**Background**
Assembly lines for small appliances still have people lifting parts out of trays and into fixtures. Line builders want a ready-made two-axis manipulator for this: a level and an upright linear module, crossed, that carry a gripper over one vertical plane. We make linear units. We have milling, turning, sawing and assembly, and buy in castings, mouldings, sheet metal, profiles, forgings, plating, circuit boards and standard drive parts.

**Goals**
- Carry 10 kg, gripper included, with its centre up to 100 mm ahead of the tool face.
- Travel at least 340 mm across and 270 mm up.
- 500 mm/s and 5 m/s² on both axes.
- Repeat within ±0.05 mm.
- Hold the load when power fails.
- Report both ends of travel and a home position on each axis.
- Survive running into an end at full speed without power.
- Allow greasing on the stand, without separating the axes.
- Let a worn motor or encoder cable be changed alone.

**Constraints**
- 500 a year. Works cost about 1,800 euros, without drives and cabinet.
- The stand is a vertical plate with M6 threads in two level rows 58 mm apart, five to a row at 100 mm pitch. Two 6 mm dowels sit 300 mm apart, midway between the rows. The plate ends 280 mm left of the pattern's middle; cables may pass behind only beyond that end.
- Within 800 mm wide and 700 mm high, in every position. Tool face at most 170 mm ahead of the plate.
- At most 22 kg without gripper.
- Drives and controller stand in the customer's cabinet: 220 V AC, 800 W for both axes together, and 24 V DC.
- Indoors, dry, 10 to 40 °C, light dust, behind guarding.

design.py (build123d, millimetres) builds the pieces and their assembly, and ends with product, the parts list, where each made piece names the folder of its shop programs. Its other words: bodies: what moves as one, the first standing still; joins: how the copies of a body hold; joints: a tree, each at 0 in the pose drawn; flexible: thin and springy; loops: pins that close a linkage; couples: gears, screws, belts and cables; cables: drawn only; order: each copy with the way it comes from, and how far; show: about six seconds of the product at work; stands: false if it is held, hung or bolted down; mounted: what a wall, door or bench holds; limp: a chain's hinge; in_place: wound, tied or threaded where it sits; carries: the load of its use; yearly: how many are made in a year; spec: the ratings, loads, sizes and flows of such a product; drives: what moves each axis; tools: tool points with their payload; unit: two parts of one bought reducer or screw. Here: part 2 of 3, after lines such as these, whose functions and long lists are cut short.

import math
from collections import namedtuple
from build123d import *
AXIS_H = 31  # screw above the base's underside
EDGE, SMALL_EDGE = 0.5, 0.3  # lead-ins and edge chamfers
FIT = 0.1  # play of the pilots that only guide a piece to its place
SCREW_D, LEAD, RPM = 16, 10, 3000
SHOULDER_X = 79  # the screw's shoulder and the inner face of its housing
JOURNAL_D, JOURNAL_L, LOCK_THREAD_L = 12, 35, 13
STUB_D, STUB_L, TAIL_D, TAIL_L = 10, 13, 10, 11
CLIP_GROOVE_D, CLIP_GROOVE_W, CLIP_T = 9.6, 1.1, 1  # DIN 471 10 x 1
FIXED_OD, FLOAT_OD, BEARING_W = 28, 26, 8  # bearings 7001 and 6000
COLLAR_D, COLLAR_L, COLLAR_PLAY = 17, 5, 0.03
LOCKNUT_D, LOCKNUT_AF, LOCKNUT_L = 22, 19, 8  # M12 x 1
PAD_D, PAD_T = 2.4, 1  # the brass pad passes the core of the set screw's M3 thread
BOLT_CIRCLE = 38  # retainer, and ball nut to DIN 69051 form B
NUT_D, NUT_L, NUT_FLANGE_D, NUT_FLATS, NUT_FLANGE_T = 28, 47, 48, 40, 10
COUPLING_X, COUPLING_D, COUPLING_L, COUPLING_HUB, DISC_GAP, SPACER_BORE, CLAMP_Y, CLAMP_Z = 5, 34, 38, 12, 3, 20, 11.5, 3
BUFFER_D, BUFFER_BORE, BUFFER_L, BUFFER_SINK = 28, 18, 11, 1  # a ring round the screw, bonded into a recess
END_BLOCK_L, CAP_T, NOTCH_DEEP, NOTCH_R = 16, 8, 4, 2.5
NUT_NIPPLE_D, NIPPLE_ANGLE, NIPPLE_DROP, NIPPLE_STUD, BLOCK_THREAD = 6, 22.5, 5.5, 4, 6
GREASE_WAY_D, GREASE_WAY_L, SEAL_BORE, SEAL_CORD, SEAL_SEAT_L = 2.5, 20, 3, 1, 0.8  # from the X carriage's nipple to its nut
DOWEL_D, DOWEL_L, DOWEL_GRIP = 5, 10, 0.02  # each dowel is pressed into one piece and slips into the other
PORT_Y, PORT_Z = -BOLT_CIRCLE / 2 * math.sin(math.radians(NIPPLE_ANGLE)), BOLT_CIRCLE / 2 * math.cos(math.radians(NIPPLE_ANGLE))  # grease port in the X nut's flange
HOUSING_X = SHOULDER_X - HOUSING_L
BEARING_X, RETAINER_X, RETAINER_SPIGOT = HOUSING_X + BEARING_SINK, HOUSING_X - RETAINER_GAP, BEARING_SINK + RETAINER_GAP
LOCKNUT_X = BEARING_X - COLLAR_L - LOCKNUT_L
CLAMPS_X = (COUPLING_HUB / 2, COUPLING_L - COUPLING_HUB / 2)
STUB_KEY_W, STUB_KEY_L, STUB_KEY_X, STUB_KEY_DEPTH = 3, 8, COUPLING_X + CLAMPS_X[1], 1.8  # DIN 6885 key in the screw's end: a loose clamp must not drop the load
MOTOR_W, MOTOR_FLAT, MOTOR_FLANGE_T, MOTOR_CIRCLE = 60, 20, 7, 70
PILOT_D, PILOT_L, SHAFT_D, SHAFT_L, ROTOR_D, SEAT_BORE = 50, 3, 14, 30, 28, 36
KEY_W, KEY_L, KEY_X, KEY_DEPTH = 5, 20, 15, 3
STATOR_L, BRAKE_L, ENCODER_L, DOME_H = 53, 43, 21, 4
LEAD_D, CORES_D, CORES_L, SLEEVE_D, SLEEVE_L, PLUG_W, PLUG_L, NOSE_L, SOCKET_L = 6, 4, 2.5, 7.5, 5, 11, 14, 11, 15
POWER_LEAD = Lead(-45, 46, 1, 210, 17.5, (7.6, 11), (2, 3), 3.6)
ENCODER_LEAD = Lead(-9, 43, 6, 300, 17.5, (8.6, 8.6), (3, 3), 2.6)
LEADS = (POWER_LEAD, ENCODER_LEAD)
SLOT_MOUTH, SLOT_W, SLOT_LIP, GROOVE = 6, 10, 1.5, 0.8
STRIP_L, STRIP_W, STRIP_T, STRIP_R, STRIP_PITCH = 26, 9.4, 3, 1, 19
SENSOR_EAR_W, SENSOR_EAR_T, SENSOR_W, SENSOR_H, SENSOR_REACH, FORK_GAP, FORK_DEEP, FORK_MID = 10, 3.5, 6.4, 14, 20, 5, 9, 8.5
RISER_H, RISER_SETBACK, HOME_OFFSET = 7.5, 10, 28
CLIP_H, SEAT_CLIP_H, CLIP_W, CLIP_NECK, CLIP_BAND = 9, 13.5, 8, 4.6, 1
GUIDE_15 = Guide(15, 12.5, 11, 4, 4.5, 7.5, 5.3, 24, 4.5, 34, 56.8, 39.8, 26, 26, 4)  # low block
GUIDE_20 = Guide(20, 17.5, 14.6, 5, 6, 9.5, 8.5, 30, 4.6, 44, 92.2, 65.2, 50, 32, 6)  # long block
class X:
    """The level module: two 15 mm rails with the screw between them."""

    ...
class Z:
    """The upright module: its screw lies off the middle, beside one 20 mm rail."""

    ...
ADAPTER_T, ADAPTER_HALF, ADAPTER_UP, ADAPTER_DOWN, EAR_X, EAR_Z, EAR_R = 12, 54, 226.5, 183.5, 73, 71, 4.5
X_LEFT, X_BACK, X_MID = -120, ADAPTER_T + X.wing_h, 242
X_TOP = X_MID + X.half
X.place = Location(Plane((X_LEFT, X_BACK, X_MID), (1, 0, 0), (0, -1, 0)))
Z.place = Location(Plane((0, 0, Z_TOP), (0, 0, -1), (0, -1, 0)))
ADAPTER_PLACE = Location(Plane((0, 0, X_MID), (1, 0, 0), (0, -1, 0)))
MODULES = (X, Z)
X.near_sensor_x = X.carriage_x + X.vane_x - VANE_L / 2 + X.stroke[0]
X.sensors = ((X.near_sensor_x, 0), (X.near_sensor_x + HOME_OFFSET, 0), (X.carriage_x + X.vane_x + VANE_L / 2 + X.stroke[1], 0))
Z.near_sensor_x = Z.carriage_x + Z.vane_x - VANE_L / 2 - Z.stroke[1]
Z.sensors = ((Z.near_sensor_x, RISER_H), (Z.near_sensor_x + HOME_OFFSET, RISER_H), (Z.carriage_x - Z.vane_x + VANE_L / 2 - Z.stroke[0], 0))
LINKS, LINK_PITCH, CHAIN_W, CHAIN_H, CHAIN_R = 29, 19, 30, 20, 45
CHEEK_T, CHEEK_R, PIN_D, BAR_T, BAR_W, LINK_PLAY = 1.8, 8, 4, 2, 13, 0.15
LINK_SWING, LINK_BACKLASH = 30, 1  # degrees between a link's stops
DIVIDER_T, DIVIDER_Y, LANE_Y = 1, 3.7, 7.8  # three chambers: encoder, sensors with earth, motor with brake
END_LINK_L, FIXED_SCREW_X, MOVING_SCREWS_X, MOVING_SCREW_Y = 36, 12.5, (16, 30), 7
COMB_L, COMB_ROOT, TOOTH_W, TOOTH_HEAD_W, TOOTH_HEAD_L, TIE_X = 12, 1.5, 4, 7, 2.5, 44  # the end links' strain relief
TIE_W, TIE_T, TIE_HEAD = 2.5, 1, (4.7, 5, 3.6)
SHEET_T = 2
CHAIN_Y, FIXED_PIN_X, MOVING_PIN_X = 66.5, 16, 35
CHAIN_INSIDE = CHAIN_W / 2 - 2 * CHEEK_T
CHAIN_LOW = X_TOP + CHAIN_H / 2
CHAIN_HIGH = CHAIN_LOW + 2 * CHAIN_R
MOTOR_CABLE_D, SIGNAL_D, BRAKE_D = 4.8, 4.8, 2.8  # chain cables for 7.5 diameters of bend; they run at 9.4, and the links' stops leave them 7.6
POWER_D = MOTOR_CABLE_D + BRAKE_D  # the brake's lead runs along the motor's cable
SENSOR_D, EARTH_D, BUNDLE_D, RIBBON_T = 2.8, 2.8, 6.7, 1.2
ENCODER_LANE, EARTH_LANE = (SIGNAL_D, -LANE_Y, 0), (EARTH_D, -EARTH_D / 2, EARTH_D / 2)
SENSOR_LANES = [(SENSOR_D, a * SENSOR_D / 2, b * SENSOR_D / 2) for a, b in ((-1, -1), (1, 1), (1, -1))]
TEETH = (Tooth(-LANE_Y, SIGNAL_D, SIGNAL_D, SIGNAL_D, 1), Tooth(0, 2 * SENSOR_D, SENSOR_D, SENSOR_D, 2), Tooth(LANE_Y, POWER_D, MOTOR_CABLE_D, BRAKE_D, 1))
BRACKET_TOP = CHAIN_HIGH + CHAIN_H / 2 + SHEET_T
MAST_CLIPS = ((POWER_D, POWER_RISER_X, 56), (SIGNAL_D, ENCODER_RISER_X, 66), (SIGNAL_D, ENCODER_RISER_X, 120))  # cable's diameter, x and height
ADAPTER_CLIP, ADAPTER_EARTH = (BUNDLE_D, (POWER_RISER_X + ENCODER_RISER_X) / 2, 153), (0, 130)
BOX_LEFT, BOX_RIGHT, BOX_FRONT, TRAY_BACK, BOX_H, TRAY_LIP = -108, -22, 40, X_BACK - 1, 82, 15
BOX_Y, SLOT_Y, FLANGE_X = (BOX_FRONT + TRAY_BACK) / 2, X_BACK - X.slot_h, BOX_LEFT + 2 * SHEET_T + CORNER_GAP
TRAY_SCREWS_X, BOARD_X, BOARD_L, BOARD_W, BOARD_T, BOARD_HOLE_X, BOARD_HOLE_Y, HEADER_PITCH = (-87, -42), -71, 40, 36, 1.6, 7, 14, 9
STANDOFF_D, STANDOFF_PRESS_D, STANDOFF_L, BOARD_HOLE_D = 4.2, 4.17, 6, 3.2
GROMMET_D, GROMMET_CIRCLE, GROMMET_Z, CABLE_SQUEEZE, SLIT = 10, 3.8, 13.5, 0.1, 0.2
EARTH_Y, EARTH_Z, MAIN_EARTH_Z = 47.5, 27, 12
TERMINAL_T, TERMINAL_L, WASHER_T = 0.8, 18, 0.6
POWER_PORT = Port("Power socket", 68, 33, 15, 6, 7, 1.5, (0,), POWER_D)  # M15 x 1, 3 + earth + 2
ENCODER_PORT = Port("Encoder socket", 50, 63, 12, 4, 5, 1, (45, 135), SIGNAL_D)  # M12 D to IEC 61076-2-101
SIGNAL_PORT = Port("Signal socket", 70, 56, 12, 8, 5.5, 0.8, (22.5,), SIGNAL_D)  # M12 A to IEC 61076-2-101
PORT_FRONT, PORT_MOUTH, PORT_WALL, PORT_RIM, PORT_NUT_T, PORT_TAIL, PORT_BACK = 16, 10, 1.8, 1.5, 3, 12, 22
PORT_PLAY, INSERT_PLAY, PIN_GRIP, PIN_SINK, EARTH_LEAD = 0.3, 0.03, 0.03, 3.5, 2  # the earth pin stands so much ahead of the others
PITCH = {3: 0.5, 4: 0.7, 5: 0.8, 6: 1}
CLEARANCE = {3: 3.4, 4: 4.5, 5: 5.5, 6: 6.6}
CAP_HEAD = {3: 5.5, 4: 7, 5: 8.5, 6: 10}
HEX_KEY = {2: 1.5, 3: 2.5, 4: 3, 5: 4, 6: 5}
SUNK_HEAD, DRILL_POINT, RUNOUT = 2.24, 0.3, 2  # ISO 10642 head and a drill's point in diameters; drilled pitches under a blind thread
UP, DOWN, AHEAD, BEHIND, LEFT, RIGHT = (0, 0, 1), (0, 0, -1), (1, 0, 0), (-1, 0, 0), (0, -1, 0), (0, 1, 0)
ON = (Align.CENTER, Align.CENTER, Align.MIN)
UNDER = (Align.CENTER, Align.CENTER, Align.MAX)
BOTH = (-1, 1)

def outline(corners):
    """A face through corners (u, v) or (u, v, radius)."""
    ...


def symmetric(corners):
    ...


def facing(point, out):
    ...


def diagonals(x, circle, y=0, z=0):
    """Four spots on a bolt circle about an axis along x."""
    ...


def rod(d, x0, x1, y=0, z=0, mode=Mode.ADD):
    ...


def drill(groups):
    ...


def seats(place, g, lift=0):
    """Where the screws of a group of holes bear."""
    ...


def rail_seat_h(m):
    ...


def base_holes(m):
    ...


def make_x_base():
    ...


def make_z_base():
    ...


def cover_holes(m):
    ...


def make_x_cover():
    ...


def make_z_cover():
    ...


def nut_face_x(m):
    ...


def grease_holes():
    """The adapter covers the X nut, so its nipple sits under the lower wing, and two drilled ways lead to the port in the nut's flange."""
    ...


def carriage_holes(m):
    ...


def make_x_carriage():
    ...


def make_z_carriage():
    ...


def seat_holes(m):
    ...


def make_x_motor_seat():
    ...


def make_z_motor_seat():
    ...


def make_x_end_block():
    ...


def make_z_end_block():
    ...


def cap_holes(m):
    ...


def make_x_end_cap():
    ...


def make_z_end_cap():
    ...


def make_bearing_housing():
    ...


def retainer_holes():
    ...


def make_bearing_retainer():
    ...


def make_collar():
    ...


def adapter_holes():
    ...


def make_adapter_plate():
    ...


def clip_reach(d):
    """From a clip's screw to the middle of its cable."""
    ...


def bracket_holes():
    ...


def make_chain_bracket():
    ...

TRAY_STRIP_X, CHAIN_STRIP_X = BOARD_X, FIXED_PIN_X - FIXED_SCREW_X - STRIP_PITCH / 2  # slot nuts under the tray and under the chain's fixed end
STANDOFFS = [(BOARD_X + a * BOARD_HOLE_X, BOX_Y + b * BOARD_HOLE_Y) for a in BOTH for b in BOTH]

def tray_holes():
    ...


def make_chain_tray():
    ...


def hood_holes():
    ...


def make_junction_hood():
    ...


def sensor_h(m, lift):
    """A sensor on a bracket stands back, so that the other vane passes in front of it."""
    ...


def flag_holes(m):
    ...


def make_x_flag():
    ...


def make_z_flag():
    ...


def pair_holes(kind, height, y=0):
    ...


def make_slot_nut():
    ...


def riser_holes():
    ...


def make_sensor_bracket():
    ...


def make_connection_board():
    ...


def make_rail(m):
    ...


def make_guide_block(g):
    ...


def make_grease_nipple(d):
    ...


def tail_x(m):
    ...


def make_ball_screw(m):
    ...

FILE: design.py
NUT_DUCT = Pos(NUT_FLANGE_T / 2, 0, 0) * Rot(NIPPLE_ANGLE, 0, 0)
NUT_NIPPLE = NUT_DUCT * Pos(0, 0, NUT_FLANGE_D / 2 - EDGE)


def make_ball_nut(m):
    """The X nut has its grease port in the flange's face, the Z nut in the rim."""
    with BuildPart() as part:
        with BuildSketch(Plane.YZ):
            Circle(NUT_FLANGE_D / 2)
            Rectangle(NUT_FLATS, NUT_FLANGE_D, mode=Mode.INTERSECT)
            with PolarLocations(BOLT_CIRCLE / 2, 4, 45):
                Circle(CLEARANCE[5] / 2, mode=Mode.SUBTRACT)
            with PolarLocations(BOLT_CIRCLE / 2, 2, 90):
                Circle(CLEARANCE[5] / 2, mode=Mode.SUBTRACT)
        extrude(amount=NUT_FLANGE_T)
        rod(NUT_D - 0.02, NUT_FLANGE_T - NUT_L, 0)  # g6
        chamfer(part.edges().sort_by(Axis.X)[0], 0.8)
        rod(SCREW_D + 0.1, -NUT_L, NUT_L, mode=Mode.SUBTRACT)
        if m is X:
            rod(GREASE_WAY_D, 0, NUT_FLANGE_T / 2 + GREASE_WAY_D, PORT_Y, PORT_Z, Mode.SUBTRACT)
        else:
            with Locations(NUT_NIPPLE):
                Cylinder(NUT_NIPPLE_D / 2 + 1.3, 2, align=ON, mode=Mode.SUBTRACT)
                Cylinder(NUT_NIPPLE_D / 2, NIPPLE_STUD + 1, align=UNDER, mode=Mode.SUBTRACT)
        with Locations(NUT_DUCT):  # from the port to the balls
            Cylinder(1, BOLT_CIRCLE / 2, align=ON, mode=Mode.SUBTRACT)
    return part.part


def make_ring(bore, outside, width, edge=0):
    with BuildPart() as part:
        Cylinder(outside / 2, width, align=ON)
        if edge:
            chamfer(part.edges().filter_by(GeomType.CIRCLE), edge)
        Hole(bore / 2)
    return part.part


def make_locknut():
    with BuildPart() as part:
        with BuildSketch(Plane.YZ):
            Circle(LOCKNUT_D / 2)
            Rectangle(LOCKNUT_AF, LOCKNUT_D, mode=Mode.INTERSECT)
            Circle(JOURNAL_D / 2, mode=Mode.SUBTRACT)
        extrude(amount=LOCKNUT_L)
        with Locations((LOCKNUT_L / 2, 0, 0)):
            Cylinder(1.5, LOCKNUT_D, align=ON, mode=Mode.SUBTRACT)
    return part.part


def make_lock_pad():
    with BuildPart() as part:
        Cylinder(PAD_D / 2, PAD_T, align=ON)
    return part.part


def make_circlip():
    inner = CLIP_GROOVE_D / 2
    with BuildPart() as part:
        with BuildSketch():
            with Locations((0, 0.36)):
                Circle(inner + 1.44)
            with Locations((0, -3)):
                Rectangle(8.4, 6, align=(Align.CENTER, Align.MAX))
            Circle(inner + 3.3, mode=Mode.INTERSECT)
            Circle(inner, mode=Mode.SUBTRACT)
            Rectangle(2.4, 10, align=(Align.CENTER, Align.MAX), mode=Mode.SUBTRACT)
            with Locations((-2.7, -6), (2.7, -6)):
                Circle(0.75, mode=Mode.SUBTRACT)
        extrude(amount=CLIP_T)
    return part.part


def make_coupling():
    with BuildPart() as part:
        for x, bore, key_w, key_room in zip(CLAMPS_X, (SHAFT_D, STUB_D), (KEY_W, STUB_KEY_W), (2.3, 1.4)):
            with BuildSketch(Plane.YZ.offset(x)):
                Circle(COUPLING_D / 2)
                Circle(bore / 2, mode=Mode.SUBTRACT)
                Rectangle(COUPLING_D, 1, align=(Align.MIN, Align.CENTER), mode=Mode.SUBTRACT)
                Rectangle(bore / 2 + key_room, key_w, align=(Align.MAX, Align.CENTER), mode=Mode.SUBTRACT)
            extrude(amount=COUPLING_HUB / 2, both=True)
            with Locations((x, CLAMP_Y, CLAMP_Z)):
                Cylinder(3.7, COUPLING_D, align=ON, mode=Mode.SUBTRACT)
                Cylinder(CLEARANCE[4] / 2, CLAMP_Z, align=UNDER, mode=Mode.SUBTRACT)
                Cylinder(2, COUPLING_D, align=UNDER, mode=Mode.SUBTRACT)
        discs = (COUPLING_HUB + DISC_GAP / 2, COUPLING_L - COUPLING_HUB - DISC_GAP / 2)
        for x, half in ((COUPLING_L / 2, COUPLING_L / 2 - COUPLING_HUB - DISC_GAP), *[(x, EDGE) for x in discs]):  # the spacer and its two disc packs
            with BuildSketch(Plane.YZ.offset(x)):
                Circle(COUPLING_D / 2 - EDGE)
                Circle(SPACER_BORE / 2, mode=Mode.SUBTRACT)
            extrude(amount=half, both=True)
        for x in discs:
            for side in BOTH:  # two bushes to each side
                with BuildSketch(Plane.YZ.offset(x)), PolarLocations(13, 2, side * 45):
                    Circle(2.5)
                extrude(amount=side * DISC_GAP / 2)
    return part.part


def make_grease_seal():
    with BuildPart() as part:
        Torus((SEAL_BORE + SEAL_CORD) / 2, SEAL_CORD / 2)
    return part.part


# ---------------------------------------------------------------- bought: servo motor, shaft along +x, leads toward -y


def motor_section():
    """Square, with a flute at each corner for the flange screws."""
    half, flat = MOTOR_W / 2, MOTOR_FLAT
    corner = [(half, flat, 1.5), (flat, flat, 4.5), (flat, half, 1.5)]
    return outline(symmetric([(u, -v, r) for u, v, r in reversed(corner)] + corner))


def pry_notches(x):
    with BuildSketch(Plane.YZ.offset(x)) as notches:
        with PolarLocations(0, 4), Locations((MOTOR_FLAT - 3, MOTOR_W / 2)):
            Rectangle(7, 4)
    return notches.sketch


def make_motor_stator():
    with BuildPart() as part:
        with BuildSketch(Plane.YZ):
            add(motor_section())
        extrude(amount=-STATOR_L)
        chamfer(part.faces().sort_by(Axis.X)[0].edges(), EDGE)
        with BuildSketch(Plane.YZ):
            RectangleRounded(MOTOR_W, MOTOR_W, 2)
            with PolarLocations(MOTOR_CIRCLE / 2, 4, 45):
                Circle(CLEARANCE[5] / 2, mode=Mode.SUBTRACT)
        extrude(amount=-MOTOR_FLANGE_T)
        extrude(pry_notches(0), amount=-2, mode=Mode.SUBTRACT)
        with BuildSketch():  # outlet of the power lead
            add(outline([(-51, -MOTOR_W / 2), (-51, -POWER_LEAD.reach, 3), (-37, -POWER_LEAD.reach, 1), (-35, 2 - POWER_LEAD.reach, 1),
                         (-33, -POWER_LEAD.reach, 1), (-21, -POWER_LEAD.reach, 2), (-21, -MOTOR_W / 2)]))
        extrude(amount=12, both=True)
        rod(PILOT_D - 0.02, 0, PILOT_L)  # h7
        rod(SHAFT_D + 0.1, -STATOR_L, PILOT_L, mode=Mode.SUBTRACT)
        rod(ROTOR_D + 1, 9 - STATOR_L, -9, mode=Mode.SUBTRACT)
    return part.part


def make_motor_rotor(length):
    with BuildPart() as part:
        rod(SHAFT_D, -length - ENCODER_L / 2, SHAFT_L)
        chamfer(part.edges().sort_by(Axis.X)[-1], EDGE)
        rod(ROTOR_D, 10 - STATOR_L, -10)
        with BuildSketch(Plane.XZ.offset(SHAFT_D / 2 - KEY_DEPTH)):
            with Locations((KEY_X, 0)):
                SlotOverall(KEY_L, KEY_W)
        extrude(amount=KEY_W, mode=Mode.SUBTRACT)
    return part.part


def make_key(length, width):
    with BuildPart() as part:
        with BuildSketch():
            SlotOverall(length, width)
        extrude(amount=width)
        chamfer(part.faces().filter_by(Axis.Z).edges(), 0.3)
    return part.part


def make_motor_brake():
    with BuildPart() as part:
        with BuildSketch(Plane.YZ):
            add(motor_section())
        extrude(amount=-BRAKE_L)
        chamfer(part.faces().filter_by(Axis.X).edges(), EDGE)
        rod(SHAFT_D + 0.1, -BRAKE_L, 0, mode=Mode.SUBTRACT)
    return part.part


def make_motor_encoder():
    top = -ENCODER_L - DOME_H
    with BuildPart() as part:
        with BuildSketch(Plane.YZ):
            add(motor_section())
        extrude(amount=-ENCODER_L)
        fillet(part.faces().sort_by(Axis.X)[0].edges(), 1)
        chamfer(part.faces().sort_by(Axis.X)[-1].edges(), EDGE)
        extrude(pry_notches(0), amount=-4, mode=Mode.SUBTRACT)
        with Locations(facing((-ENCODER_L, 0, 0), BEHIND)):
            Cone(27, 20, DOME_H, align=ON)
        with BuildSketch():  # outlet of the encoder lead
            add(outline([(-3, -15), (top, -15), (top, 5 - ENCODER_LEAD.reach, 2), (top + 8, -ENCODER_LEAD.reach, 2), (-6, -ENCODER_LEAD.reach, 1), (-3, -MOTOR_W / 2)]))
        extrude(amount=10, both=True)
        with BuildSketch(Plane.YZ.offset(-ENCODER_L)):  # heads of the cap's screws
            with GridLocations(51, 32, 2, 2):
                Circle(2.4)
                RegularPolygon(1.2, 6, mode=Mode.SUBTRACT)
        extrude(amount=-2)
        rod(SHAFT_D + 0.1, -ENCODER_L / 2 - 1, 0, mode=Mode.SUBTRACT)
    return part.part


def lead_frame(lead, angle):
    """A frame on the lead, z along it, x the way that it curves."""
    tilt, turn = math.radians(lead.tilt), math.radians(lead.tilt + angle)
    point = (lead.radius * (math.cos(tilt) - math.cos(turn)), -lead.reach - lead.radius * (math.sin(turn) - math.sin(tilt)), 0)
    return Plane(point, (math.cos(turn), math.sin(turn), 0), (math.sin(turn), -math.cos(turn), 0))


def make_motor_lead(lead):
    end = lead_frame(lead, lead.droop)
    with BuildPart() as part:
        with BuildLine():
            ThreePointArc(*[lead_frame(lead, angle).origin for angle in (-1, lead.droop / 2, lead.droop)])
        with BuildSketch(lead_frame(lead, -1)):
            Circle(LEAD_D / 2)
        sweep()
        split(bisect_by=Plane.XZ.offset(lead.reach))
        if lead is ENCODER_LEAD:
            with BuildSketch(end.offset(-CORES_L)):  # sleeve over the shield's end
                Circle(SLEEVE_D / 2)
            extrude(amount=-SLEEVE_L)
        with BuildSketch(end):  # the jacket stops short of the plug
            Circle(SLEEVE_D)
            Circle(CORES_D / 2, mode=Mode.SUBTRACT)
        extrude(amount=CORES_L, both=True, mode=Mode.SUBTRACT)
        with BuildSketch(end):  # plug
            RectangleRounded(PLUG_W, max(PLUG_W, lead.nose[1] + 2), 0.8)
        extrude(amount=PLUG_L)
        with BuildSketch(end.offset(PLUG_L)):
            add(nose_section(lead))
            with GridLocations(lead.pitch, lead.pitch, *lead.poles):
                Circle(lead.pitch / 4, mode=Mode.SUBTRACT)
            with GridLocations(lead.pitch, lead.nose[1], lead.poles[0] - 1, 2):  # grooves between the rows
                Rectangle(0.6, 1.2, mode=Mode.SUBTRACT)
        extrude(amount=NOSE_L)
        with BuildSketch(Plane(end.origin, end.x_dir, -end.y_dir)):  # latch
            Polygon((5, 5), (8.5, 7), (8.5, 22), (7.5, 22), (5.8, 20), (5.8, 19), (7.2, 19), (7.2, 12), (5, 12), align=None)
        extrude(amount=2, both=True)
    return part.part


def nose_section(lead, play=0):
    """Keyed by one cut corner."""
    high, wide = ((size + play) / 2 for size in lead.nose)
    return outline([(-high, -wide), (high, -wide), (high, wide - 1.5), (high - 1.5, wide), (-high, wide)])


def make_lead_socket(lead):
    with BuildPart() as part:
        with BuildSketch():
            RectangleRounded(lead.nose[0] + 2, lead.nose[1] + 2, 0.8)
        extrude(amount=SOCKET_L)
        with BuildSketch():
            add(nose_section(lead, FIT))
        extrude(amount=NOSE_L, mode=Mode.SUBTRACT)
        with BuildSketch(Plane.XZ):  # the barb that the latch takes
            Polygon((4.5, 1.5), (6.4, 4.2), (6.4, 4.95), (4.5, 4.95), align=None)
        extrude(amount=2, both=True)
    return part.part


# ---------------------------------------------------------------- bought: sensors and wiring


def make_fork_sensor():
    with BuildPart() as part:
        with BuildSketch():
            RectangleRounded(STRIP_L, SENSOR_EAR_W, 2)
        extrude(amount=SENSOR_EAR_T)
        with BuildSketch(Plane.YZ):
            add(outline([(-SENSOR_EAR_W / 2, 0), (SENSOR_REACH, 0, EDGE), (SENSOR_REACH, SENSOR_H, EDGE), (-SENSOR_EAR_W / 2, SENSOR_H, EDGE)]))
            with Locations((SENSOR_REACH, FORK_MID)):
                Rectangle(2 * FORK_DEEP, FORK_GAP, mode=Mode.SUBTRACT)
        extrude(amount=SENSOR_W / 2, both=True)
        drill(pair_holes("plain", SENSOR_EAR_T))
    return part.part


def make_cable_clip(d):
    radius, reach = d / 2, clip_reach(d)
    with BuildPart() as part:
        with BuildSketch(Plane.YZ):
            with Locations((-reach, 0)):
                Rectangle(reach + CLIP_W / 2, CLIP_BAND, align=Align.MIN)
            with Locations((-reach, radius + CLIP_BAND)):
                Circle(radius + CLIP_BAND)
                Circle(radius, mode=Mode.SUBTRACT)
        extrude(amount=CLIP_W / 2, both=True)
        Hole(CLEARANCE[3] / 2)
    return part.part


def grommet_eyes():
    return PolarLocations(GROMMET_CIRCLE / 2, 3, -120)


def make_grommet():
    """It grips the three X sensor leads, which are laid in through its slits."""
    with BuildPart() as part:
        with BuildSketch(Plane.XZ):
            neck, rim, half = GROMMET_D / 2, GROMMET_D / 2 + 2, SHEET_T / 2
            barb = [(0, -half - 2), (neck - EDGE, -half - 2), (neck + 1, -half), (neck, -half)]  # tapered, to be pushed through the wall
            add(outline([*barb, (neck, half), (rim, half), (rim, half + 2, 1), (0, half + 2)]))
        revolve(axis=Axis.Z)
        with BuildSketch(), grommet_eyes():
            Circle((1 - CABLE_SQUEEZE) * SENSOR_D / 2)
            Rectangle(GROMMET_D, SLIT, align=(Align.MIN, Align.CENTER))
        extrude(amount=GROMMET_D, both=True, mode=Mode.SUBTRACT)
    return part.part


def make_panel_socket(port):
    """It goes through the wall from inside, whose face lies on z = 0, so that it comes out with its cable."""
    bore = port.d / 2 - PORT_WALL
    with BuildPart() as part:
        Cylinder(port.d / 2, PORT_FRONT, align=ON)
        chamfer(part.edges().sort_by(Axis.Z)[-1], 0.4)
        with BuildSketch():
            RegularPolygon(port.d / 2 + PORT_RIM, 6, major_radius=False)
        extrude(amount=-PORT_NUT_T)
        Hole(bore)
        with BuildSketch(Plane.XY.offset(PORT_FRONT)):  # the keys of its coding
            with Locations(*[Rot(0, 0, angle) * Pos(bore, 0) for angle in port.keys]):
                Rectangle(1.4, 1.2)
        extrude(amount=EDGE - PORT_MOUTH)
    return part.part


def make_socket_insert(port):
    """The insulator, and the moulding that seals the pins' crimps to the cable's jacket."""
    with BuildPart() as part:
        with Locations((0, 0, -PORT_NUT_T)):
            Cylinder(port.d / 2 - PORT_WALL - INSERT_PLAY, PORT_NUT_T + PORT_FRONT - PORT_MOUTH, align=ON)
            Cone(port.cable / 2 + 2, port.d / 2 + 1, PORT_BACK - PORT_NUT_T, align=UNDER)
        with BuildSketch(Plane.XY.offset(-PORT_TAIL)), PolarLocations(port.circle / 2, port.pins):
            Circle((port.pin_d - PIN_GRIP) / 2)
        extrude(amount=PORT_TAIL + PORT_FRONT, mode=Mode.SUBTRACT)
        with Locations((0, 0, -PORT_TAIL)):
            Cylinder(port.cable / 2, PORT_BACK, align=UNDER, mode=Mode.SUBTRACT)
    return part.part


def make_socket_pins(port):
    with BuildPart() as part:
        with BuildSketch(Plane.XY.offset(-PORT_TAIL)), PolarLocations(port.circle / 2, port.pins):
            Circle(port.pin_d / 2)
        extrude(amount=PORT_TAIL + PORT_FRONT - PIN_SINK)
        if port is POWER_PORT:
            with Locations((port.circle / 2, 0, PORT_FRONT - PIN_SINK)):  # earth makes first and breaks last
                Cylinder(port.pin_d / 2, EARTH_LEAD, align=ON)
    return part.part


def make_socket_nut(port):
    return make_hex_nut(port.d, port.d + 2 * PORT_RIM, PORT_NUT_T, SHEET_T)


def make_ring_terminal():
    with BuildPart() as part:
        with BuildSketch():
            Circle(4.5)
            Rectangle(9, 3, align=(Align.MIN, Align.CENTER))
            Circle(2.65, mode=Mode.SUBTRACT)
        extrude(amount=TERMINAL_T)
        rod(4, 8, TERMINAL_L, 0, 2.1)
    return part.part


# ---------------------------------------------------------------- bought: drag chain; a link runs from its holes to its pins, and bends toward +z


def cheek_outline(x0, x1):
    """Its ends are the stops: nearly square below the pin, relieved above it."""
    half = CHAIN_H / 2
    low, high = (half * math.tan(math.radians(angle / 2)) + LINK_PLAY / 2 for angle in (LINK_BACKLASH, LINK_SWING))
    return outline([(x0 + low, -half), (x1 - low, -half), (x1, 0), (x1 - high, half), (x0 + high, half), (x0, 0)])


def chain_sides(x0, x1, holes=True, pins=True):
    with BuildPart(mode=Mode.PRIVATE) as sides:
        with BuildSketch(Plane.XZ.offset(CHAIN_INSIDE)):
            add(cheek_outline(x0, x1))
            with Locations(*[(x, 0) for x, jointed in ((x0, holes), (x1, pins)) if jointed]):
                Circle(CHEEK_R + 2 * LINK_PLAY, mode=Mode.SUBTRACT)
        extrude(amount=2 * CHEEK_T)
        for x, wanted, depth, toward in ((x0, holes, CHEEK_T + LINK_PLAY, Align.MIN), (x1, pins, 0, Align.MAX)):
            if wanted:
                with BuildSketch(Plane.XZ.offset(CHAIN_INSIDE + depth)), Locations((x, 0)):
                    Rectangle(LINK_PITCH / 2, CHAIN_H, align=(toward, Align.CENTER))
                    add(Pos(-x, 0) * cheek_outline(x0, x1), mode=Mode.INTERSECT)
                    Circle(CHEEK_R)
                extrude(amount=CHEEK_T - LINK_PLAY)
        with Locations(Plane.XZ.offset(CHAIN_INSIDE)):
            if holes:
                with Locations((x0, 0)):
                    Cylinder(PIN_D / 2 + LINK_PLAY, 2 * CHEEK_T, align=ON, mode=Mode.SUBTRACT)
            if pins:
                with Locations((x1, 0)):
                    Cylinder(PIN_D / 2, 2 * CHEEK_T - EDGE, align=ON)
        mirror(about=Plane.XZ)
    return sides.part


def make_chain_link():
    with BuildPart() as part:
        add(chain_sides(0, LINK_PITCH))
        for side in BOTH:
            with Locations((LINK_PITCH / 2, 0, side * (CHAIN_H - BAR_T) / 2)):
                Box(BAR_W, 2 * (CHAIN_INSIDE - LINK_PLAY), BAR_T)
                Box(BAR_W / 2, 2 * CHAIN_INSIDE, BAR_T, align=(Align.MIN, Align.CENTER, Align.CENTER))
            with Locations((LINK_PITCH / 2, side * DIVIDER_Y)):
                Box(BAR_W, DIVIDER_T, CHAIN_H)
    return part.part


def chain_end(way, screws):
    """way 1: it has the holes and runs on from them; -1: it has the pins."""
    with BuildPart() as part:
        add(chain_sides(*sorted((0, way * END_LINK_L)), holes=way > 0, pins=way < 0))
        with BuildSketch(Plane.XY.offset(-CHAIN_H / 2)):
            for start, play in (((LINK_PITCH - BAR_W) / 2, LINK_PLAY), (LINK_PITCH / 2, 0)):
                with Locations((way * (start + END_LINK_L) / 2, 0)):
                    Rectangle(END_LINK_L - start, 2 * (CHAIN_INSIDE - play))
            with Locations(*screws):
                Circle(CLEARANCE[3] / 2, mode=Mode.SUBTRACT)
        extrude(amount=BAR_T)
        for y, height, *_ in TEETH:  # the comb: a hammer-headed tooth for each cable tie
            with Locations((way * (END_LINK_L - COMB_ROOT / 2), y, -CHAIN_H / 2)):
                Box(COMB_ROOT, LANE_Y, (CHAIN_H - height) / 2, align=ON)
            with BuildSketch(Plane.XY.offset(-height / 2)):
                with Locations((way * (END_LINK_L + (COMB_L - COMB_ROOT) / 2), y)):
                    Rectangle(COMB_L + COMB_ROOT, TOOTH_W)
                with Locations((way * (END_LINK_L + COMB_L - TOOTH_HEAD_L / 2), y)):
                    Rectangle(TOOTH_HEAD_L, TOOTH_HEAD_W)
            extrude(amount=-BAR_T)
    return part.part


def make_cable_tie(tooth):
    """Drawn tight round a tooth of the comb and the cables on it."""
    half, below, above = tooth.height / 2, tooth.below / 2, tooth.above / 2
    loop = outline(symmetric([(TOOTH_W / 2, -half - BAR_T), (tooth.abreast * below, below - half), (tooth.abreast * above, half, above - FIT)]))
    with BuildPart() as part:
        with BuildSketch(Plane.YZ):
            add(loop)
            offset(amount=TIE_T)
            add(loop, mode=Mode.SUBTRACT)
        extrude(amount=TIE_W / 2, both=True)
        with Locations((0, 0, half + TIE_T / 2)):
            Box(*TIE_HEAD, align=ON)
    return part.part


def make_chain_fixed_end():
    return chain_end(-1, [(-FIXED_SCREW_X - k * STRIP_PITCH, SLOT_Y - CHAIN_Y) for k in (0, 1)])


def make_chain_moving_end():
    return chain_end(1, [(x, side * MOVING_SCREW_Y) for side in BOTH for x in MOVING_SCREWS_X])


def chain_pins(travel):
    """(x, z) of every pin from the fixed end on, with the X carriage moved by travel."""

    def walk(centre):
        def point(run):
            turn = (FIXED_PIN_X + run - centre) / CHAIN_R
            bent = min(max(turn, 0), math.pi)
            return centre + CHAIN_R * (math.sin(bent) - abs(turn - bent)), CHAIN_LOW + CHAIN_R * (1 - math.cos(bent))

        run, pins = 0, [point(0)]
        for _ in range(LINKS):
            for _ in range(6):
                run += LINK_PITCH - math.dist(point(run), pins[-1])
            pins.append(point(run))
        return pins

    centre = LINKS * LINK_PITCH / 2
    for _ in range(8):
        centre += (MOVING_PIN_X + travel - walk(centre)[-1][0]) / 2
    return walk(centre)


def chain_headings(travel):
    pins = chain_pins(travel)
    return [math.degrees(math.atan2(abs(b[1] - a[1]), b[0] - a[0])) for a, b in zip(pins, pins[1:])]


def chain_kinks(travel):
    headings = [0, *chain_headings(travel), 180]
    return [b - a for a, b in zip(headings, headings[1:])]


# ---------------------------------------------------------------- bought: fasteners


def make_screw(style, d, length):
    """cap: ISO 4762; button: ISO 7380; sunk: ISO 10642; set: ISO 4026."""
    top = {"cap": d, "button": 0.55 * d}.get(style, 0)
    key = HEX_KEY[d] if style == "cap" else d / 2 if style == "set" else (d + 1) // 2 + 0.5 * (d == 4) + (d == 6)
    with BuildPart() as part:
        Cylinder(d / 2, length, align=UNDER)
        chamfer(part.edges().sort_by(Axis.Z)[0], 0.1 * d)
        if style == "cap":
            Cylinder(CAP_HEAD[d] / 2, top, align=ON)
            chamfer(part.edges().sort_by(Axis.Z)[-1], 0.1 * d)
        if style == "button":
            with BuildSketch(Plane.XZ):
                with BuildLine():
                    Polyline((0.4 * d, top), (0, top), (0, 0), (0.95 * d, 0), (0.95 * d, 0.08 * d))
                    RadiusArc((0.4 * d, top), (0.95 * d, 0.08 * d), 0.9 * d)
                make_face()
            revolve(axis=Axis.Z)
        if style == "sunk":
            Cone(d / 2, SUNK_HEAD * d / 2, (SUNK_HEAD - 1) * d / 2, align=UNDER)
        with BuildSketch(Plane.XY.offset(top)):
            RegularPolygon(key / 2, 6, major_radius=False)
        extrude(amount=-0.4 * d if style == "button" else -0.5 * d, mode=Mode.SUBTRACT)
    return part.part


def make_hex_nut(d, flats, height, seat=0):
    with BuildPart() as part:
        with BuildSketch(Plane.XY.offset(seat)):
            RegularPolygon(flats / 2, 6, major_radius=False)
            Circle(d / 2, mode=Mode.SUBTRACT)
        extrude(amount=height)
    return part.part


def make_toothed_washer():
    """DIN 6797 A for M5, pressed flat."""
    with BuildPart() as part:
        with BuildSketch():
            Circle(5)
            Circle(2.65, mode=Mode.SUBTRACT)
            with PolarLocations(5, 8):
                Circle(1.1, mode=Mode.SUBTRACT)
        extrude(amount=WASHER_T)
    return part.part


def make_dowel(d):
    with BuildPart() as part:
        Cylinder(d / 2, DOWEL_L, align=ON)
        chamfer(part.edges().filter_by(GeomType.CIRCLE), 0.1 * d)
    return part.part


# ---------------------------------------------------------------- places


def on_axis(m, x=0):
    return m.place * Pos(x, m.screw_y, AXIS_H)


def ring_at(m, x):
    return on_axis(m, x) * Rot(0, 90, 0)


def carriage_at(m):
    return m.place * Pos(m.carriage_x, 0, 0)


def nut_at(m):
    return on_axis(m, m.carriage_x + nut_face_x(m))


def nut_nipple_at(m):
    return seats(carriage_at(m), grease_holes()["nipple"])[0] if m is X else nut_at(m) * NUT_NIPPLE


def end_at(m):
    return m.place * Pos(m.end, 0, 0)


def flag_at(m):
    return carriage_at(m) * Pos(m.vane_x if m is X else 0, 0, 0)


def motor_at(m):
    return on_axis(m) * Rot(90 if m is X else 0, 0, 0)  # the X leads leave toward the back, past the end of the stand


def encoder_at(m):
    return motor_at(m) * Pos(-STATOR_L - (BRAKE_L if m is Z else 0), 0, 0)


def leads_at(m):
    """The power lead and the encoder lead."""
    return [place * Pos(lead.x, 0, 0) for place, lead in zip((motor_at(m), encoder_at(m)), LEADS)]


def blocks_at(m):
    return [carriage_at(m) * Pos(x, y, rail_seat_h(m)) * Rot(0, 0, 180 if x > 0 else 0) for x in m.blocks_x for y in m.rails_y]


def block_nipples_at(m):
    return [place * facing((-m.guide.length / 2, 0, m.guide.h - NIPPLE_DROP), BEHIND) for place in blocks_at(m)]


def on_side(m, x, h, lift=0):
    return m.place * Location(Plane((x, -m.half - lift, h), AHEAD, LEFT))


def sensors_at(m):
    return [on_side(m, x, sensor_h(m, lift), lift) for x, lift in m.sensors]


def on_end_wall(y, z, inside=False):
    """A frame on the junction box's end wall, z pointing out of the box."""
    return Location(Plane((BOX_LEFT + SHEET_T * inside, y, X_TOP + z), UP, BEHIND))


def port_at(port):
    return on_end_wall(port.y, port.z, True)


def upright_clip(d, x, z, y, zero):
    """A clip on a face that looks backward, round a cable that rises at x."""
    return Location(Plane((x + clip_reach(d), y, zero + z), UP, RIGHT))


def ties_at(tooth):
    return [FIXED_END * Pos(-TIE_X, tooth.y, 0), MOVING_END * Pos(TIE_X, tooth.y, 0)]


RISERS = [on_side(Z, x, Z.slot_h - RISER_SETBACK / 2) for x, lift in Z.sensors if lift]
TRAY_PLACE = Pos(0, 0, X_TOP)
BRACKET_PLACE = Pos(0, ADAPTER_T, BRACKET_TOP)
GROMMET = on_end_wall(BOX_Y, GROMMET_Z) * Pos(0, 0, -SHEET_T / 2)
PINS = [(x, CHAIN_Y, z) for x, z in chain_pins(0)]
FIXED_END, MOVING_END = Pos(PINS[0]), Pos(PINS[-1]) * Rot(0, 180, 0)
SOCKETS = [place * Location(lead_frame(lead, lead.droop).offset(PLUG_L)) for place, lead in zip(leads_at(Z), LEADS)]
MOTOR_CLIPS = [upright_clip(*clip, ADAPTER_T + SHEET_T, BRACKET_TOP) for clip in MAST_CLIPS]
BUNDLE_CLIPS = [on_side(X, X.start / 2, SEAT_CLIP_H), upright_clip(*ADAPTER_CLIP, ADAPTER_T, X_MID)]
TERMINALS = [Location(Plane((BOX_LEFT + SHEET_T, EARTH_Y, X_TOP + EARTH_Z), UP, AHEAD)),
             Location(Plane((BOX_LEFT, EARTH_Y, X_TOP + MAIN_EARTH_Z), LEFT, BEHIND)),
             Location(Plane((ADAPTER_EARTH[0], ADAPTER_T, X_MID + ADAPTER_EARTH[1]), BEHIND, RIGHT))]

if __name__ == "__main__":
    x_rail, x_block, housing, retainer, collar = make_rail(X), make_guide_block(GUIDE_15), make_bearing_housing(), make_bearing_retainer(), make_collar()
    locknut, pad, circlip, coupling = make_locknut(), make_lock_pad(), make_circlip(), make_coupling()
    key, screw_key = make_key(KEY_L, KEY_W), make_key(STUB_KEY_L, STUB_KEY_W)
    fixed_inner, fixed_outer = make_ring(JOURNAL_D, 17.1, BEARING_W), make_ring(17.7, FIXED_OD, BEARING_W, 0.3)
    float_inner, float_outer = make_ring(TAIL_D, 15.1, BEARING_W), make_ring(15.7, FLOAT_OD, BEARING_W, 0.3)
    stator, encoder = make_motor_stator(), make_motor_encoder()
    nipple = {d: make_grease_nipple(d) for d in (4, 6)}
    buffer, dowel, small_dowel, link = make_ring(BUFFER_BORE, BUFFER_D, BUFFER_L), make_dowel(DOWEL_D), make_dowel(Z.seat_dowel_d), make_chain_link()
    sensor, riser, slot_nut, clip, terminal = make_fork_sensor(), make_sensor_bracket(), make_slot_nut(), make_cable_clip(SENSOR_D), make_ring_terminal()
    encoder_tie, sensor_tie, power_tie = (make_cable_tie(tooth) for tooth in TEETH)
    m3_nut, standoff = make_hex_nut(3, 5.5, 2.4), make_ring(3, STANDOFF_D, STANDOFF_L)
    cap = {size: make_screw("cap", *size) for size in ((3, 8), (3, 12), (3, 16), (4, 10), (4, 12), (4, 16), (5, 10), (5, 14), (5, 20), (6, 16))}
    button = {size: make_screw("button", *size) for size in ((3, 4), (3, 6), (3, 8), (5, 10))}
    sunk = {size: make_screw("sunk", *size) for size in ((4, 10), (5, 16), (5, 20), (6, 16))}
    set_screw, washer, m5_nut = make_screw("set", 3, 4), make_toothed_washer(), make_hex_nut(5, 8, 4.7)
    encoder_clip, bundle_clip = make_cable_clip(SIGNAL_D), make_cable_clip(BUNDLE_D)
    ears = pair_holes("plain", SENSOR_EAR_T)["screw"]

    assembly = Compound(children=[
        X.place * make_x_base(),  # X base-1

        X.place * make_x_cover(),  # X cover-1
        X.place * make_x_motor_seat(),  # X motor seat-1
        end_at(X) * make_x_end_block(),  # X end block-1
        end_at(X) * make_x_end_cap(),  # X end cap-1
        carriage_at(X) * make_x_carriage(),  # X carriage-1
        flag_at(X) * make_x_flag(),  # X flag-1
        *[X.place * Pos(X.rail_x, y, rail_seat_h(X)) * x_rail for y in X.rails_y],  # X rail
        *[place * x_block for place in blocks_at(X)],  # X guide block
        on_axis(X) * make_ball_screw(X),  # X ball screw-1
        nut_at(X) * make_ball_nut(X),  # X ball nut-1
        nut_at(X) * facing((-SEAL_SEAT_L / 2, PORT_Y, PORT_Z), AHEAD) * make_grease_seal(),  # Grease seal-1
        motor_at(X) * stator,  # X motor-1
        on_axis(X) * make_motor_rotor(STATOR_L),  # X rotor-1
        encoder_at(X) * encoder,  # X encoder-1
        leads_at(X)[0] * make_motor_lead(POWER_LEAD),  # X power lead-1
        leads_at(X)[1] * make_motor_lead(ENCODER_LEAD),  # X encoder lead-1
        *[place * cap[4, 16] for place in seats(X.place, base_holes(X)["rail"], GUIDE_15.rail_h - GUIDE_15.sink)],  # X rail screw
        *[place * cap[4, 12] for place in seats(carriage_at(X), carriage_holes(X)["block"])],  # X block screw
        *[place * cap[5, 20] for place in seats(X.place, seat_holes(X)["base"])],  # X seat screw
        *[place * cap[3, 12] for place in seats(end_at(X), cap_holes(X)["cap"])],  # X cap screw
        *[place * dowel for place in seats(X.place, base_holes(X)["seat dowel"], -DOWEL_L / 2)],  # Seat dowel

        Z.place * make_z_base(),  # Z base-1
        Z.place * make_z_cover(),  # Z cover-1
        Z.place * make_z_motor_seat(),  # Z motor seat-1
        end_at(Z) * make_z_end_block(),  # Z end block-1
        end_at(Z) * make_z_end_cap(),  # Z end cap-1
        carriage_at(Z) * make_z_carriage(),  # Z carriage-1
        flag_at(Z) * make_z_flag(),  # Z flag-1
        Z.place * Pos(Z.rail_x, Z.rails_y[0], rail_seat_h(Z)) * make_rail(Z),  # Z rail-1
        blocks_at(Z)[0] * make_guide_block(GUIDE_20),  # Z guide block-1
        on_axis(Z) * make_ball_screw(Z),  # Z ball screw-1
        nut_at(Z) * make_ball_nut(Z),  # Z ball nut-1
        motor_at(Z) * stator,  # Z motor-1
        on_axis(Z) * make_motor_rotor(STATOR_L + BRAKE_L),  # Z rotor-1
        on_axis(Z, -STATOR_L) * make_motor_brake(),  # Z brake-1
        encoder_at(Z) * encoder,  # Z encoder-1
        leads_at(Z)[0] * make_motor_lead(POWER_LEAD),  # Z power lead-1
        leads_at(Z)[1] * make_motor_lead(ENCODER_LEAD),  # Z encoder lead-1
        *[place * cap[5, 20] for place in seats(Z.place, base_holes(Z)["rail"], GUIDE_20.rail_h - GUIDE_20.sink)],  # Z rail screw
        *[place * cap[5, 10] for place in seats(carriage_at(Z), carriage_holes(Z)["block"])],  # Z block screw
        *[place * cap[3, 16] for place in seats(Z.place, seat_holes(Z)["base"])],  # Z seat screw
        *[place * cap[3, 12] for place in seats(end_at(Z), cap_holes(Z)["cap"])],  # Z cap screw
        *[place * small_dowel for place in seats(Z.place, base_holes(Z)["seat dowel"], -DOWEL_L / 2)],  # Z seat dowel

        *[on_axis(m, HOUSING_X) * housing for m in MODULES],  # Bearing housing
        *[ring_at(m, RETAINER_X) * retainer for m in MODULES],  # Bearing retainer
        *[ring_at(m, BEARING_X + k * BEARING_W) * fixed_inner for m in MODULES for k in (1, 0)],  # Fixed bearing inner ring
        *[ring_at(m, BEARING_X + k * BEARING_W) * fixed_outer for m in MODULES for k in (1, 0)],  # Fixed bearing outer ring
        *[ring_at(m, x - COLLAR_L) * collar for m in MODULES for x in (SHOULDER_X, BEARING_X)],  # Collar
        *[on_axis(m, LOCKNUT_X) * locknut for m in MODULES],  # Locknut
        *[on_axis(m, LOCKNUT_X + LOCKNUT_L / 2) * Pos(0, 0, JOURNAL_D / 2) * pad for m in MODULES],  # Lock pad
        *[on_axis(m, LOCKNUT_X + LOCKNUT_L / 2) * Pos(0, 0, LOCKNUT_D / 2) * set_screw for m in MODULES],  # Set screw
        *[ring_at(m, tail_x(m)) * float_inner for m in MODULES],  # Far bearing inner ring
        *[ring_at(m, tail_x(m)) * float_outer for m in MODULES],  # Far bearing outer ring
        *[ring_at(m, tail_x(m) + BEARING_W) * circlip for m in MODULES],  # Circlip
        *[on_axis(m, COUPLING_X) * coupling for m in MODULES],  # Coupling
        *[on_axis(m, COUPLING_X + x) * Pos(0, CLAMP_Y, CLAMP_Z) * cap[4, 12] for m in MODULES for x in CLAMPS_X],  # Clamp screw
        *[on_axis(m) * Location(Plane((KEY_X, KEY_DEPTH - SHAFT_D / 2, 0), AHEAD, LEFT)) * key for m in MODULES],  # Key
        *[on_axis(m) * Location(Plane((STUB_KEY_X, STUB_KEY_DEPTH - STUB_D / 2, 0), AHEAD, LEFT)) * screw_key for m in MODULES],  # Screw key
        *[ring_at(m, x) * buffer for m in MODULES for x in (SHOULDER_X - BUFFER_SINK, m.end - END_BLOCK_L + BUFFER_SINK - BUFFER_L)],  # Buffer
        *[nut_nipple_at(m) * nipple[NUT_NIPPLE_D] for m in MODULES],  # Nut nipple
        *[place * nipple[X.guide.nipple] for place in block_nipples_at(X)],  # X block nipple
        *[place * nipple[Z.guide.nipple] for place in block_nipples_at(Z)],  # Z block nipple
        *[place * dowel for m in MODULES for place in seats(m.place, base_holes(m)["housing dowel"], -DOWEL_L / 2)],  # Housing dowel
        *[place * sunk[6, 16] for m in MODULES for place in seats(m.place, base_holes(m)["foot"])],  # Foot screw
        *[place * button[5, 10] for m in MODULES for place in seats(m.place, base_holes(m)["end block"])],  # End block screw
        *[place * cap[4, 10] for m in MODULES for place in seats(ring_at(m, RETAINER_X), retainer_holes()["retainer"])],  # Retainer screw
        *[nut_at(m) * facing(spot, AHEAD) * cap[5, 20] for m in MODULES for spot in diagonals(NUT_FLANGE_T, BOLT_CIRCLE)],  # Flange screw
        *[on_axis(m) * facing(spot, BEHIND) * cap[5, 14] for m in MODULES for spot in diagonals(-MOTOR_FLANGE_T, MOTOR_CIRCLE)],  # Motor screw
        *[place * sunk[4, 10] for m in MODULES for place in seats(m.place, cover_holes(m)["cover"])],  # Cover screw

        ADAPTER_PLACE * make_adapter_plate(),  # Adapter plate-1
        *[place * cap[6, 16] for place in seats(ADAPTER_PLACE, adapter_holes()["wing"])],  # Adapter screw
        *[place * dowel for place in seats(carriage_at(X), carriage_holes(X)["wing dowel"], -DOWEL_L / 2)],  # Wing dowel
        *[place * dowel for place in seats(ADAPTER_PLACE, adapter_holes()["base dowel"], -DOWEL_L / 2)],  # Adapter dowel
        *[place * sunk[5, 20] for place in seats(Z.place, base_holes(Z)["ledge mount"])],  # Z ledge screw
        *[place * sunk[5, 16] for place in seats(Z.place, base_holes(Z)["floor mount"])],  # Z floor screw

        *[place * sensor for m in MODULES for place in sensors_at(m)],  # Fork sensor
        *[place * riser for place in RISERS],  # Sensor bracket
        *[on_side(m, x, m.slot_h, -SLOT_LIP - STRIP_T) * slot_nut for m in MODULES for x, _ in m.sensors],  # Slot nut
        *[TRAY_PLACE * Pos(x, SLOT_Y, -SLOT_LIP - STRIP_T) * slot_nut for x in (TRAY_STRIP_X, CHAIN_STRIP_X)],  # Slot nut
        *[place * cap[3, 8] for m in MODULES for spot in sensors_at(m) for place in seats(spot, ears)],  # Sensor screw
        *[place * cap[3, 12] for spot in RISERS for place in seats(spot, riser_holes()["slot"])],  # Slot screw
        *[place * button[3, 6] for m in MODULES for place in seats(flag_at(m), flag_holes(m)["flag"])],  # Flag screw
        *[on_side(m, x, CLIP_H) * clip for m in MODULES for x in m.clips_x],  # Cable clip
        *[on_side(m, x, CLIP_H, CLIP_BAND) * button[3, 6] for m in MODULES for x in m.clips_x],  # Clip screw
        *[place * bundle_clip for place in BUNDLE_CLIPS],  # Bundle clip
        MOTOR_CLIPS[0] * make_cable_clip(POWER_D),  # Power clip-1
        *[place * encoder_clip for place in MOTOR_CLIPS[1:]],  # Encoder clip
        *[place * Pos(0, 0, CLIP_BAND) * button[3, 6] for place in BUNDLE_CLIPS + MOTOR_CLIPS],  # Clip screw

        TRAY_PLACE * make_chain_tray(),  # Chain tray-1
        BRACKET_PLACE * make_chain_bracket(),  # Chain bracket-1
        FIXED_END * make_chain_fixed_end(),  # Chain fixed end-1
        *[Pos(pin) * Rot(0, -heading, 0) * link for pin, heading in zip(PINS, chain_headings(0))],  # Chain link
        MOVING_END * make_chain_moving_end(),  # Chain moving end-1
        *[place * encoder_tie for place in ties_at(TEETH[0])],  # Encoder tie
        *[place * sensor_tie for place in ties_at(TEETH[1])],  # Sensor tie
        *[place * power_tie for place in ties_at(TEETH[2])],  # Power tie
        *[place * button[3, 6] for place in seats(TRAY_PLACE, tray_holes()["base"])],  # Tray screw
        *[place * button[3, 8] for place in seats(TRAY_PLACE, tray_holes()["slot"])],  # Tray slot screw
        *[Pos(CHAIN_STRIP_X + side * STRIP_PITCH / 2, SLOT_Y, X_TOP + BAR_T) * button[3, 8] for side in BOTH],  # Fixed end screw
        *[place * Rot(180, 0, 0) * button[3, 8] for place in seats(BRACKET_PLACE, bracket_holes()["chain"], -SHEET_T - BAR_T)],  # Moving end screw
        *[place * m3_nut for place in seats(BRACKET_PLACE, bracket_holes()["chain"])],  # Chain nut
        *[place * cap[5, 10] for place in seats(BRACKET_PLACE, bracket_holes()["adapter"])],  # Bracket screw

        TRAY_PLACE * make_junction_hood(),  # Junction hood-1
        *[place * button[3, 4] for g in hood_holes().values() for place in seats(TRAY_PLACE, g)],  # Hood screw
        *[TRAY_PLACE * Pos(spot) * standoff for spot in STANDOFFS],  # Standoff
        TRAY_PLACE * Pos(BOARD_X, BOX_Y, STANDOFF_L) * make_connection_board(),  # Connection board-1
        *[TRAY_PLACE * Pos(*spot, STANDOFF_L + BOARD_T) * button[3, 6] for spot in STANDOFFS],  # Board screw
        port_at(POWER_PORT) * make_panel_socket(POWER_PORT),  # Power socket-1
        port_at(POWER_PORT) * make_socket_insert(POWER_PORT),  # Power socket insert-1
        port_at(POWER_PORT) * make_socket_pins(POWER_PORT),  # Power socket pins-1
        port_at(POWER_PORT) * make_socket_nut(POWER_PORT),  # Power socket nut-1
        port_at(ENCODER_PORT) * make_panel_socket(ENCODER_PORT),  # Encoder socket-1
        port_at(ENCODER_PORT) * make_socket_insert(ENCODER_PORT),  # Encoder socket insert-1
        port_at(ENCODER_PORT) * make_socket_pins(ENCODER_PORT),  # Encoder socket pins-1
        port_at(ENCODER_PORT) * make_socket_nut(ENCODER_PORT),  # Encoder socket nut-1
        port_at(SIGNAL_PORT) * make_panel_socket(SIGNAL_PORT),  # Signal socket-1
        port_at(SIGNAL_PORT) * make_socket_insert(SIGNAL_PORT),  # Signal socket insert-1
        port_at(SIGNAL_PORT) * make_socket_pins(SIGNAL_PORT),  # Signal socket pins-1
        port_at(SIGNAL_PORT) * make_socket_nut(SIGNAL_PORT),  # Signal socket nut-1
        GROMMET * make_grommet(),  # Grommet-1
        *[place * terminal for place in TERMINALS],  # Earth terminal
        *[place * Pos(0, 0, TERMINAL_T) * washer for place in TERMINALS],  # Toothed washer
        *[place * facing((0, 0, -SHEET_T), DOWN) * cap[5, 10] for place in TERMINALS[:2]],  # Earth screw
        TERMINALS[2] * Pos(0, 0, TERMINAL_T + WASHER_T) * cap[5, 10],  # Earth screw-3
        *[place * Pos(0, 0, TERMINAL_T + WASHER_T) * m5_nut for place in TERMINALS[:2]],  # Earth nut
        SOCKETS[0] * make_lead_socket(POWER_LEAD),  # Power lead socket-1
        SOCKETS[1] * make_lead_socket(ENCODER_LEAD),  # Encoder lead socket-1
    ])


# ---------------------------------------------------------------- cables


def run(body, corners, d):
    """Points of a cable along straight stretches, with a bend of a little over three diameters at each corner."""
    corners = [Vector(c) for c in corners]
    ways = [(b - a).normalized() for a, b in zip(corners, corners[1:])]
    points = [(corners[0], ways[0])]
    for corner, before, after in zip(corners[1:], ways, ways[1:]):
        if before == after:
            continue
        radius, half = 3.2 * d, math.radians(before.get_angle(after)) / 2
        crown = corner + (after - before).normalized() * radius * (1 / math.cos(half) - 1)
        points += [(corner - before * radius * math.tan(half), before), (crown, (before + after).normalized()), (corner + after * radius * math.tan(half), after)]
    return [[body, list(point), list(way)] for point, way in [*points, (corners[-1], ways[-1])]]


def beside(corners, shift):
    """Corners of a lead that lies in a bundle, shift off its middle at the start."""
    corners, shift = [Vector(c) for c in corners], Vector(shift)
    ways = [(b - a).normalized() for a, b in zip(corners, corners[1:])]
    points = []
    for corner, before, after in zip(corners, [ways[0], *ways], [*ways, ways[-1]]):
        shift -= before * shift.dot(before + after) / before.dot(before + after)
        points.append(corner + shift)
    return points


def through_chain(lane, in_box, on_carriage, finish="black rubber", thickest=SENSOR_D):
    """A cable from the junction box, through every link, to its end on the X carriage; it bends like the thickest of its bundle."""
    d, y, z = lane
    middles = [Plane(Pos(pin) * Rot(0, -heading, 0) * Pos(LINK_PITCH / 2, y, z)) for pin, heading in zip(PINS, chain_headings(0))]
    return {"d": d, "finish": finish, "through": [
        *run("frame", [*in_box, (FIXED_PIN_X - LINK_PITCH / 2, CHAIN_Y + y, CHAIN_LOW + z)], thickest),
        *[[f"chain link {k}", list(middle.origin), list(middle.x_dir)] for k, middle in enumerate(middles, 1)],
        *run("X carriage", [(MOVING_PIN_X - LINK_PITCH / 2, CHAIN_Y + y, CHAIN_HIGH - z), *on_carriage], thickest)]}


def low(lane, x):
    return x, CHAIN_Y + lane[1], CHAIN_LOW + lane[2]


def high(lane, x):
    return x, CHAIN_Y + lane[1], CHAIN_HIGH - lane[2]


def spot(place, *offset):
    return (place * Pos(*offset)).position


HEADER_Z, COMB_END = X_TOP + STANDOFF_L + BOARD_T + 2.5, FIXED_PIN_X - END_LINK_L - COMB_L
LOOP_BACK = Vector(-35, 49, -21)  # from a Z motor lead to the cable that doubles back behind it
BARRELS = [spot(place, TERMINAL_L, 0, 2.1) for place in TERMINALS]


def z_motor_cable(lane, port, clip, socket, lead):
    """It rises up the bracket's mast in clips, and reaches the motor's lead in a short service loop."""
    middle, lift = (port.cable, lane[1], 0), Vector(UP) * lane[2]
    riser, turn = spot(clip, 0, -clip_reach(port.cable), CLIP_BAND + port.cable / 2), spot(socket, 0, 0, SOCKET_L + 10)
    knee = spot(socket, 0, 0, -PLUG_L - lead.radius * math.tan(math.radians(lead.droop / 2))) + LOOP_BACK
    level = knee.Z + (riser.X - knee.X) * math.tan(math.radians(lead.tilt))
    to_port = [low(middle, 0), low(middle, COMB_END - 10), spot(port_at(port), 0, 0, -PORT_BACK - 10), spot(port_at(port), 0, 0, -PORT_TAIL)]
    loop = [high(middle, 0), high(middle, riser.X), (riser.X, riser.Y, CHAIN_HIGH), (riser.X, riser.Y, level), knee, turn + LOOP_BACK, turn, spot(socket, 0, 0, SOCKET_L)]
    return through_chain(lane, beside(to_port, lift)[:0:-1], beside(loop, -lift)[1:], thickest=MOTOR_CABLE_D)


def down_the_adapter(lane, z):
    """From the chain's middle chamber to the adapter's back, and down through its clip to z."""
    x, y, _ = spot(BUNDLE_CLIPS[1], 0, -clip_reach(BUNDLE_D), CLIP_BAND + BUNDLE_D / 2)
    return beside([(0, CHAIN_Y, CHAIN_HIGH), (x, CHAIN_Y, CHAIN_HIGH), (x, y, CHAIN_HIGH), (x, y, z)], (0, lane[1], -lane[2]))[1:]


def z_sensor_cable(k):
    """From the board's right-hand headers and round the adapter's edge; the far sensor's lead runs down the base through the clips."""
    lane, place, row = SENSOR_LANES[k], sensors_at(Z)[k], BOX_Y + (k - 1) * HEADER_PITCH
    outlet, edge = spot(place, 0, -SENSOR_EAR_W / 2, SENSOR_H / 2), BOARD_X + BOARD_L / 2
    in_box = [(edge - 8, row, HEADER_Z), (edge, row, HEADER_Z), low(lane, COMB_END - 10)]
    if Z.sensors[k][1]:
        down = down_the_adapter(lane, outlet.Z)
        return through_chain(lane, in_box, [*down, (outlet.X, down[-1].Y, outlet.Z), outlet])
    z, x, y, clipped = BUNDLE_CLIPS[1].position.Z - 15, -ADAPTER_HALF - 4, clip_reach(SENSOR_D) - CLIP_H, -Z.half - CLIP_BAND - SENSOR_D / 2
    down = down_the_adapter(lane, z)
    along = [(x, down[-1].Y, z), (x, y, z), (x, y, z - 20), (clipped, y, z - 50), (clipped, y, outlet.Z + 40), (outlet.X, y, outlet.Z + 15), (outlet.X, y, outlet.Z)]
    return through_chain(lane, in_box, [*down, *along, outlet])


def x_sensor_cable(k):
    """From the board's left-hand headers through the grommet, down behind the motor, through the seat's clip and along under the base."""
    outlet, edge, row = spot(sensors_at(X)[k], 0, -SENSOR_EAR_W / 2, SENSOR_H / 2), BOARD_X - BOARD_L / 2, BOX_Y + (k - 1) * HEADER_PITCH
    y, z = X_BACK - CLIP_H + clip_reach(SENSOR_D), (outlet.Z, outlet.Z - 4, X_MID - X.half - CLIP_BAND - SENSOR_D / 2)[k]
    clip, x, behind, eye = spot(BUNDLE_CLIPS[0], 0, -clip_reach(BUNDLE_D), CLIP_BAND + BUNDLE_D / 2), X_LEFT - 14, X_BACK + 4, GROMMET.position.Z
    middle = [(edge - 10, BOX_Y, eye), (x, BOX_Y, eye), (x, BOX_Y, X_TOP - 5), (x, behind, X_MID + MOTOR_W / 2), (x, behind, X_MID - MOTOR_W / 2),
              (x, clip.Y, clip.Z + 16), (x, clip.Y, clip.Z), clip + (CLIP_W, 0, 0)]
    bundle = beside(middle, (GROMMET * grommet_eyes().locations[k]).position - GROMMET.position)
    along = [(clip.X + 30, y, z), (outlet.X - 22, y, z), (outlet.X, y, outlet.Z)] if k else [(outlet.X, y + 1.5, outlet.Z - 2)]
    corners = [(edge + 8, row, HEADER_Z), (edge + 2, row, HEADER_Z), *bundle, *along, outlet]
    return {"d": SENSOR_D, "finish": "black rubber", "through": run("frame", corners, SENSOR_D)}


def earth_cable():
    start, end = BARRELS[0], BARRELS[2]
    in_box = [start, start + (0, 0, 9), start + (13, 0, 9), low(EARTH_LANE, COMB_END - 4)]
    return through_chain(EARTH_LANE, in_box, [*down_the_adapter(EARTH_LANE, end.Z), end - (4, 0, 0), end], "green plastic")


BOARD_LEAD = [spot(port_at(SIGNAL_PORT), 0, 0, -PORT_TAIL), (BOARD_X, SIGNAL_PORT.y, X_TOP + SIGNAL_PORT.z), (BOARD_X, BOX_Y, HEADER_Z + 25), (BOARD_X, BOX_Y, HEADER_Z)]  # a flat cable


# ---------------------------------------------------------------- product


def names(piece, count, m=X):
    """The copies of a piece; where both modules have count of them, those of X come first."""
    return [f"{piece}-{m.index * count + k}" for k in range(1, count + 1)]


def thread(d, start, way, length, male=False, pitch=None):
    return {"male": male, "d": d, "pitch": pitch or PITCH[d], "from": list(start), "to": list(Vector(start) + Vector(way) * length)}


def made(name, material, finish, holes=None):
    tapped = [thread(g.d, point, g.out, -g.depth) for g in (holes or {}).values() if g.kind == "tapped" for point in g.spots]
    return {name: {"folder": name.lower().replace(" ", "_"), "material": material, "finish": finish, "threads": tapped}}


def bought(name, material, finish, grams, threads=()):
    return {"bought": name, "material": material, "finish": finish, "grams": grams, "threads": list(threads)}


PROFILE, PLATE, SHEET, ANODISED, ZINC, BLACK = "aluminium 6063-T6", "aluminium 6061-T6", "steel DC01", "anodised aluminium", "zinc steel", "blackened steel"
DYED = "black anodised"
CHAIN = "drag chain 16 x 23 inside, pitch 19, least radius 37, snap-open bars, two separators, 29 links and end links with tie combs"
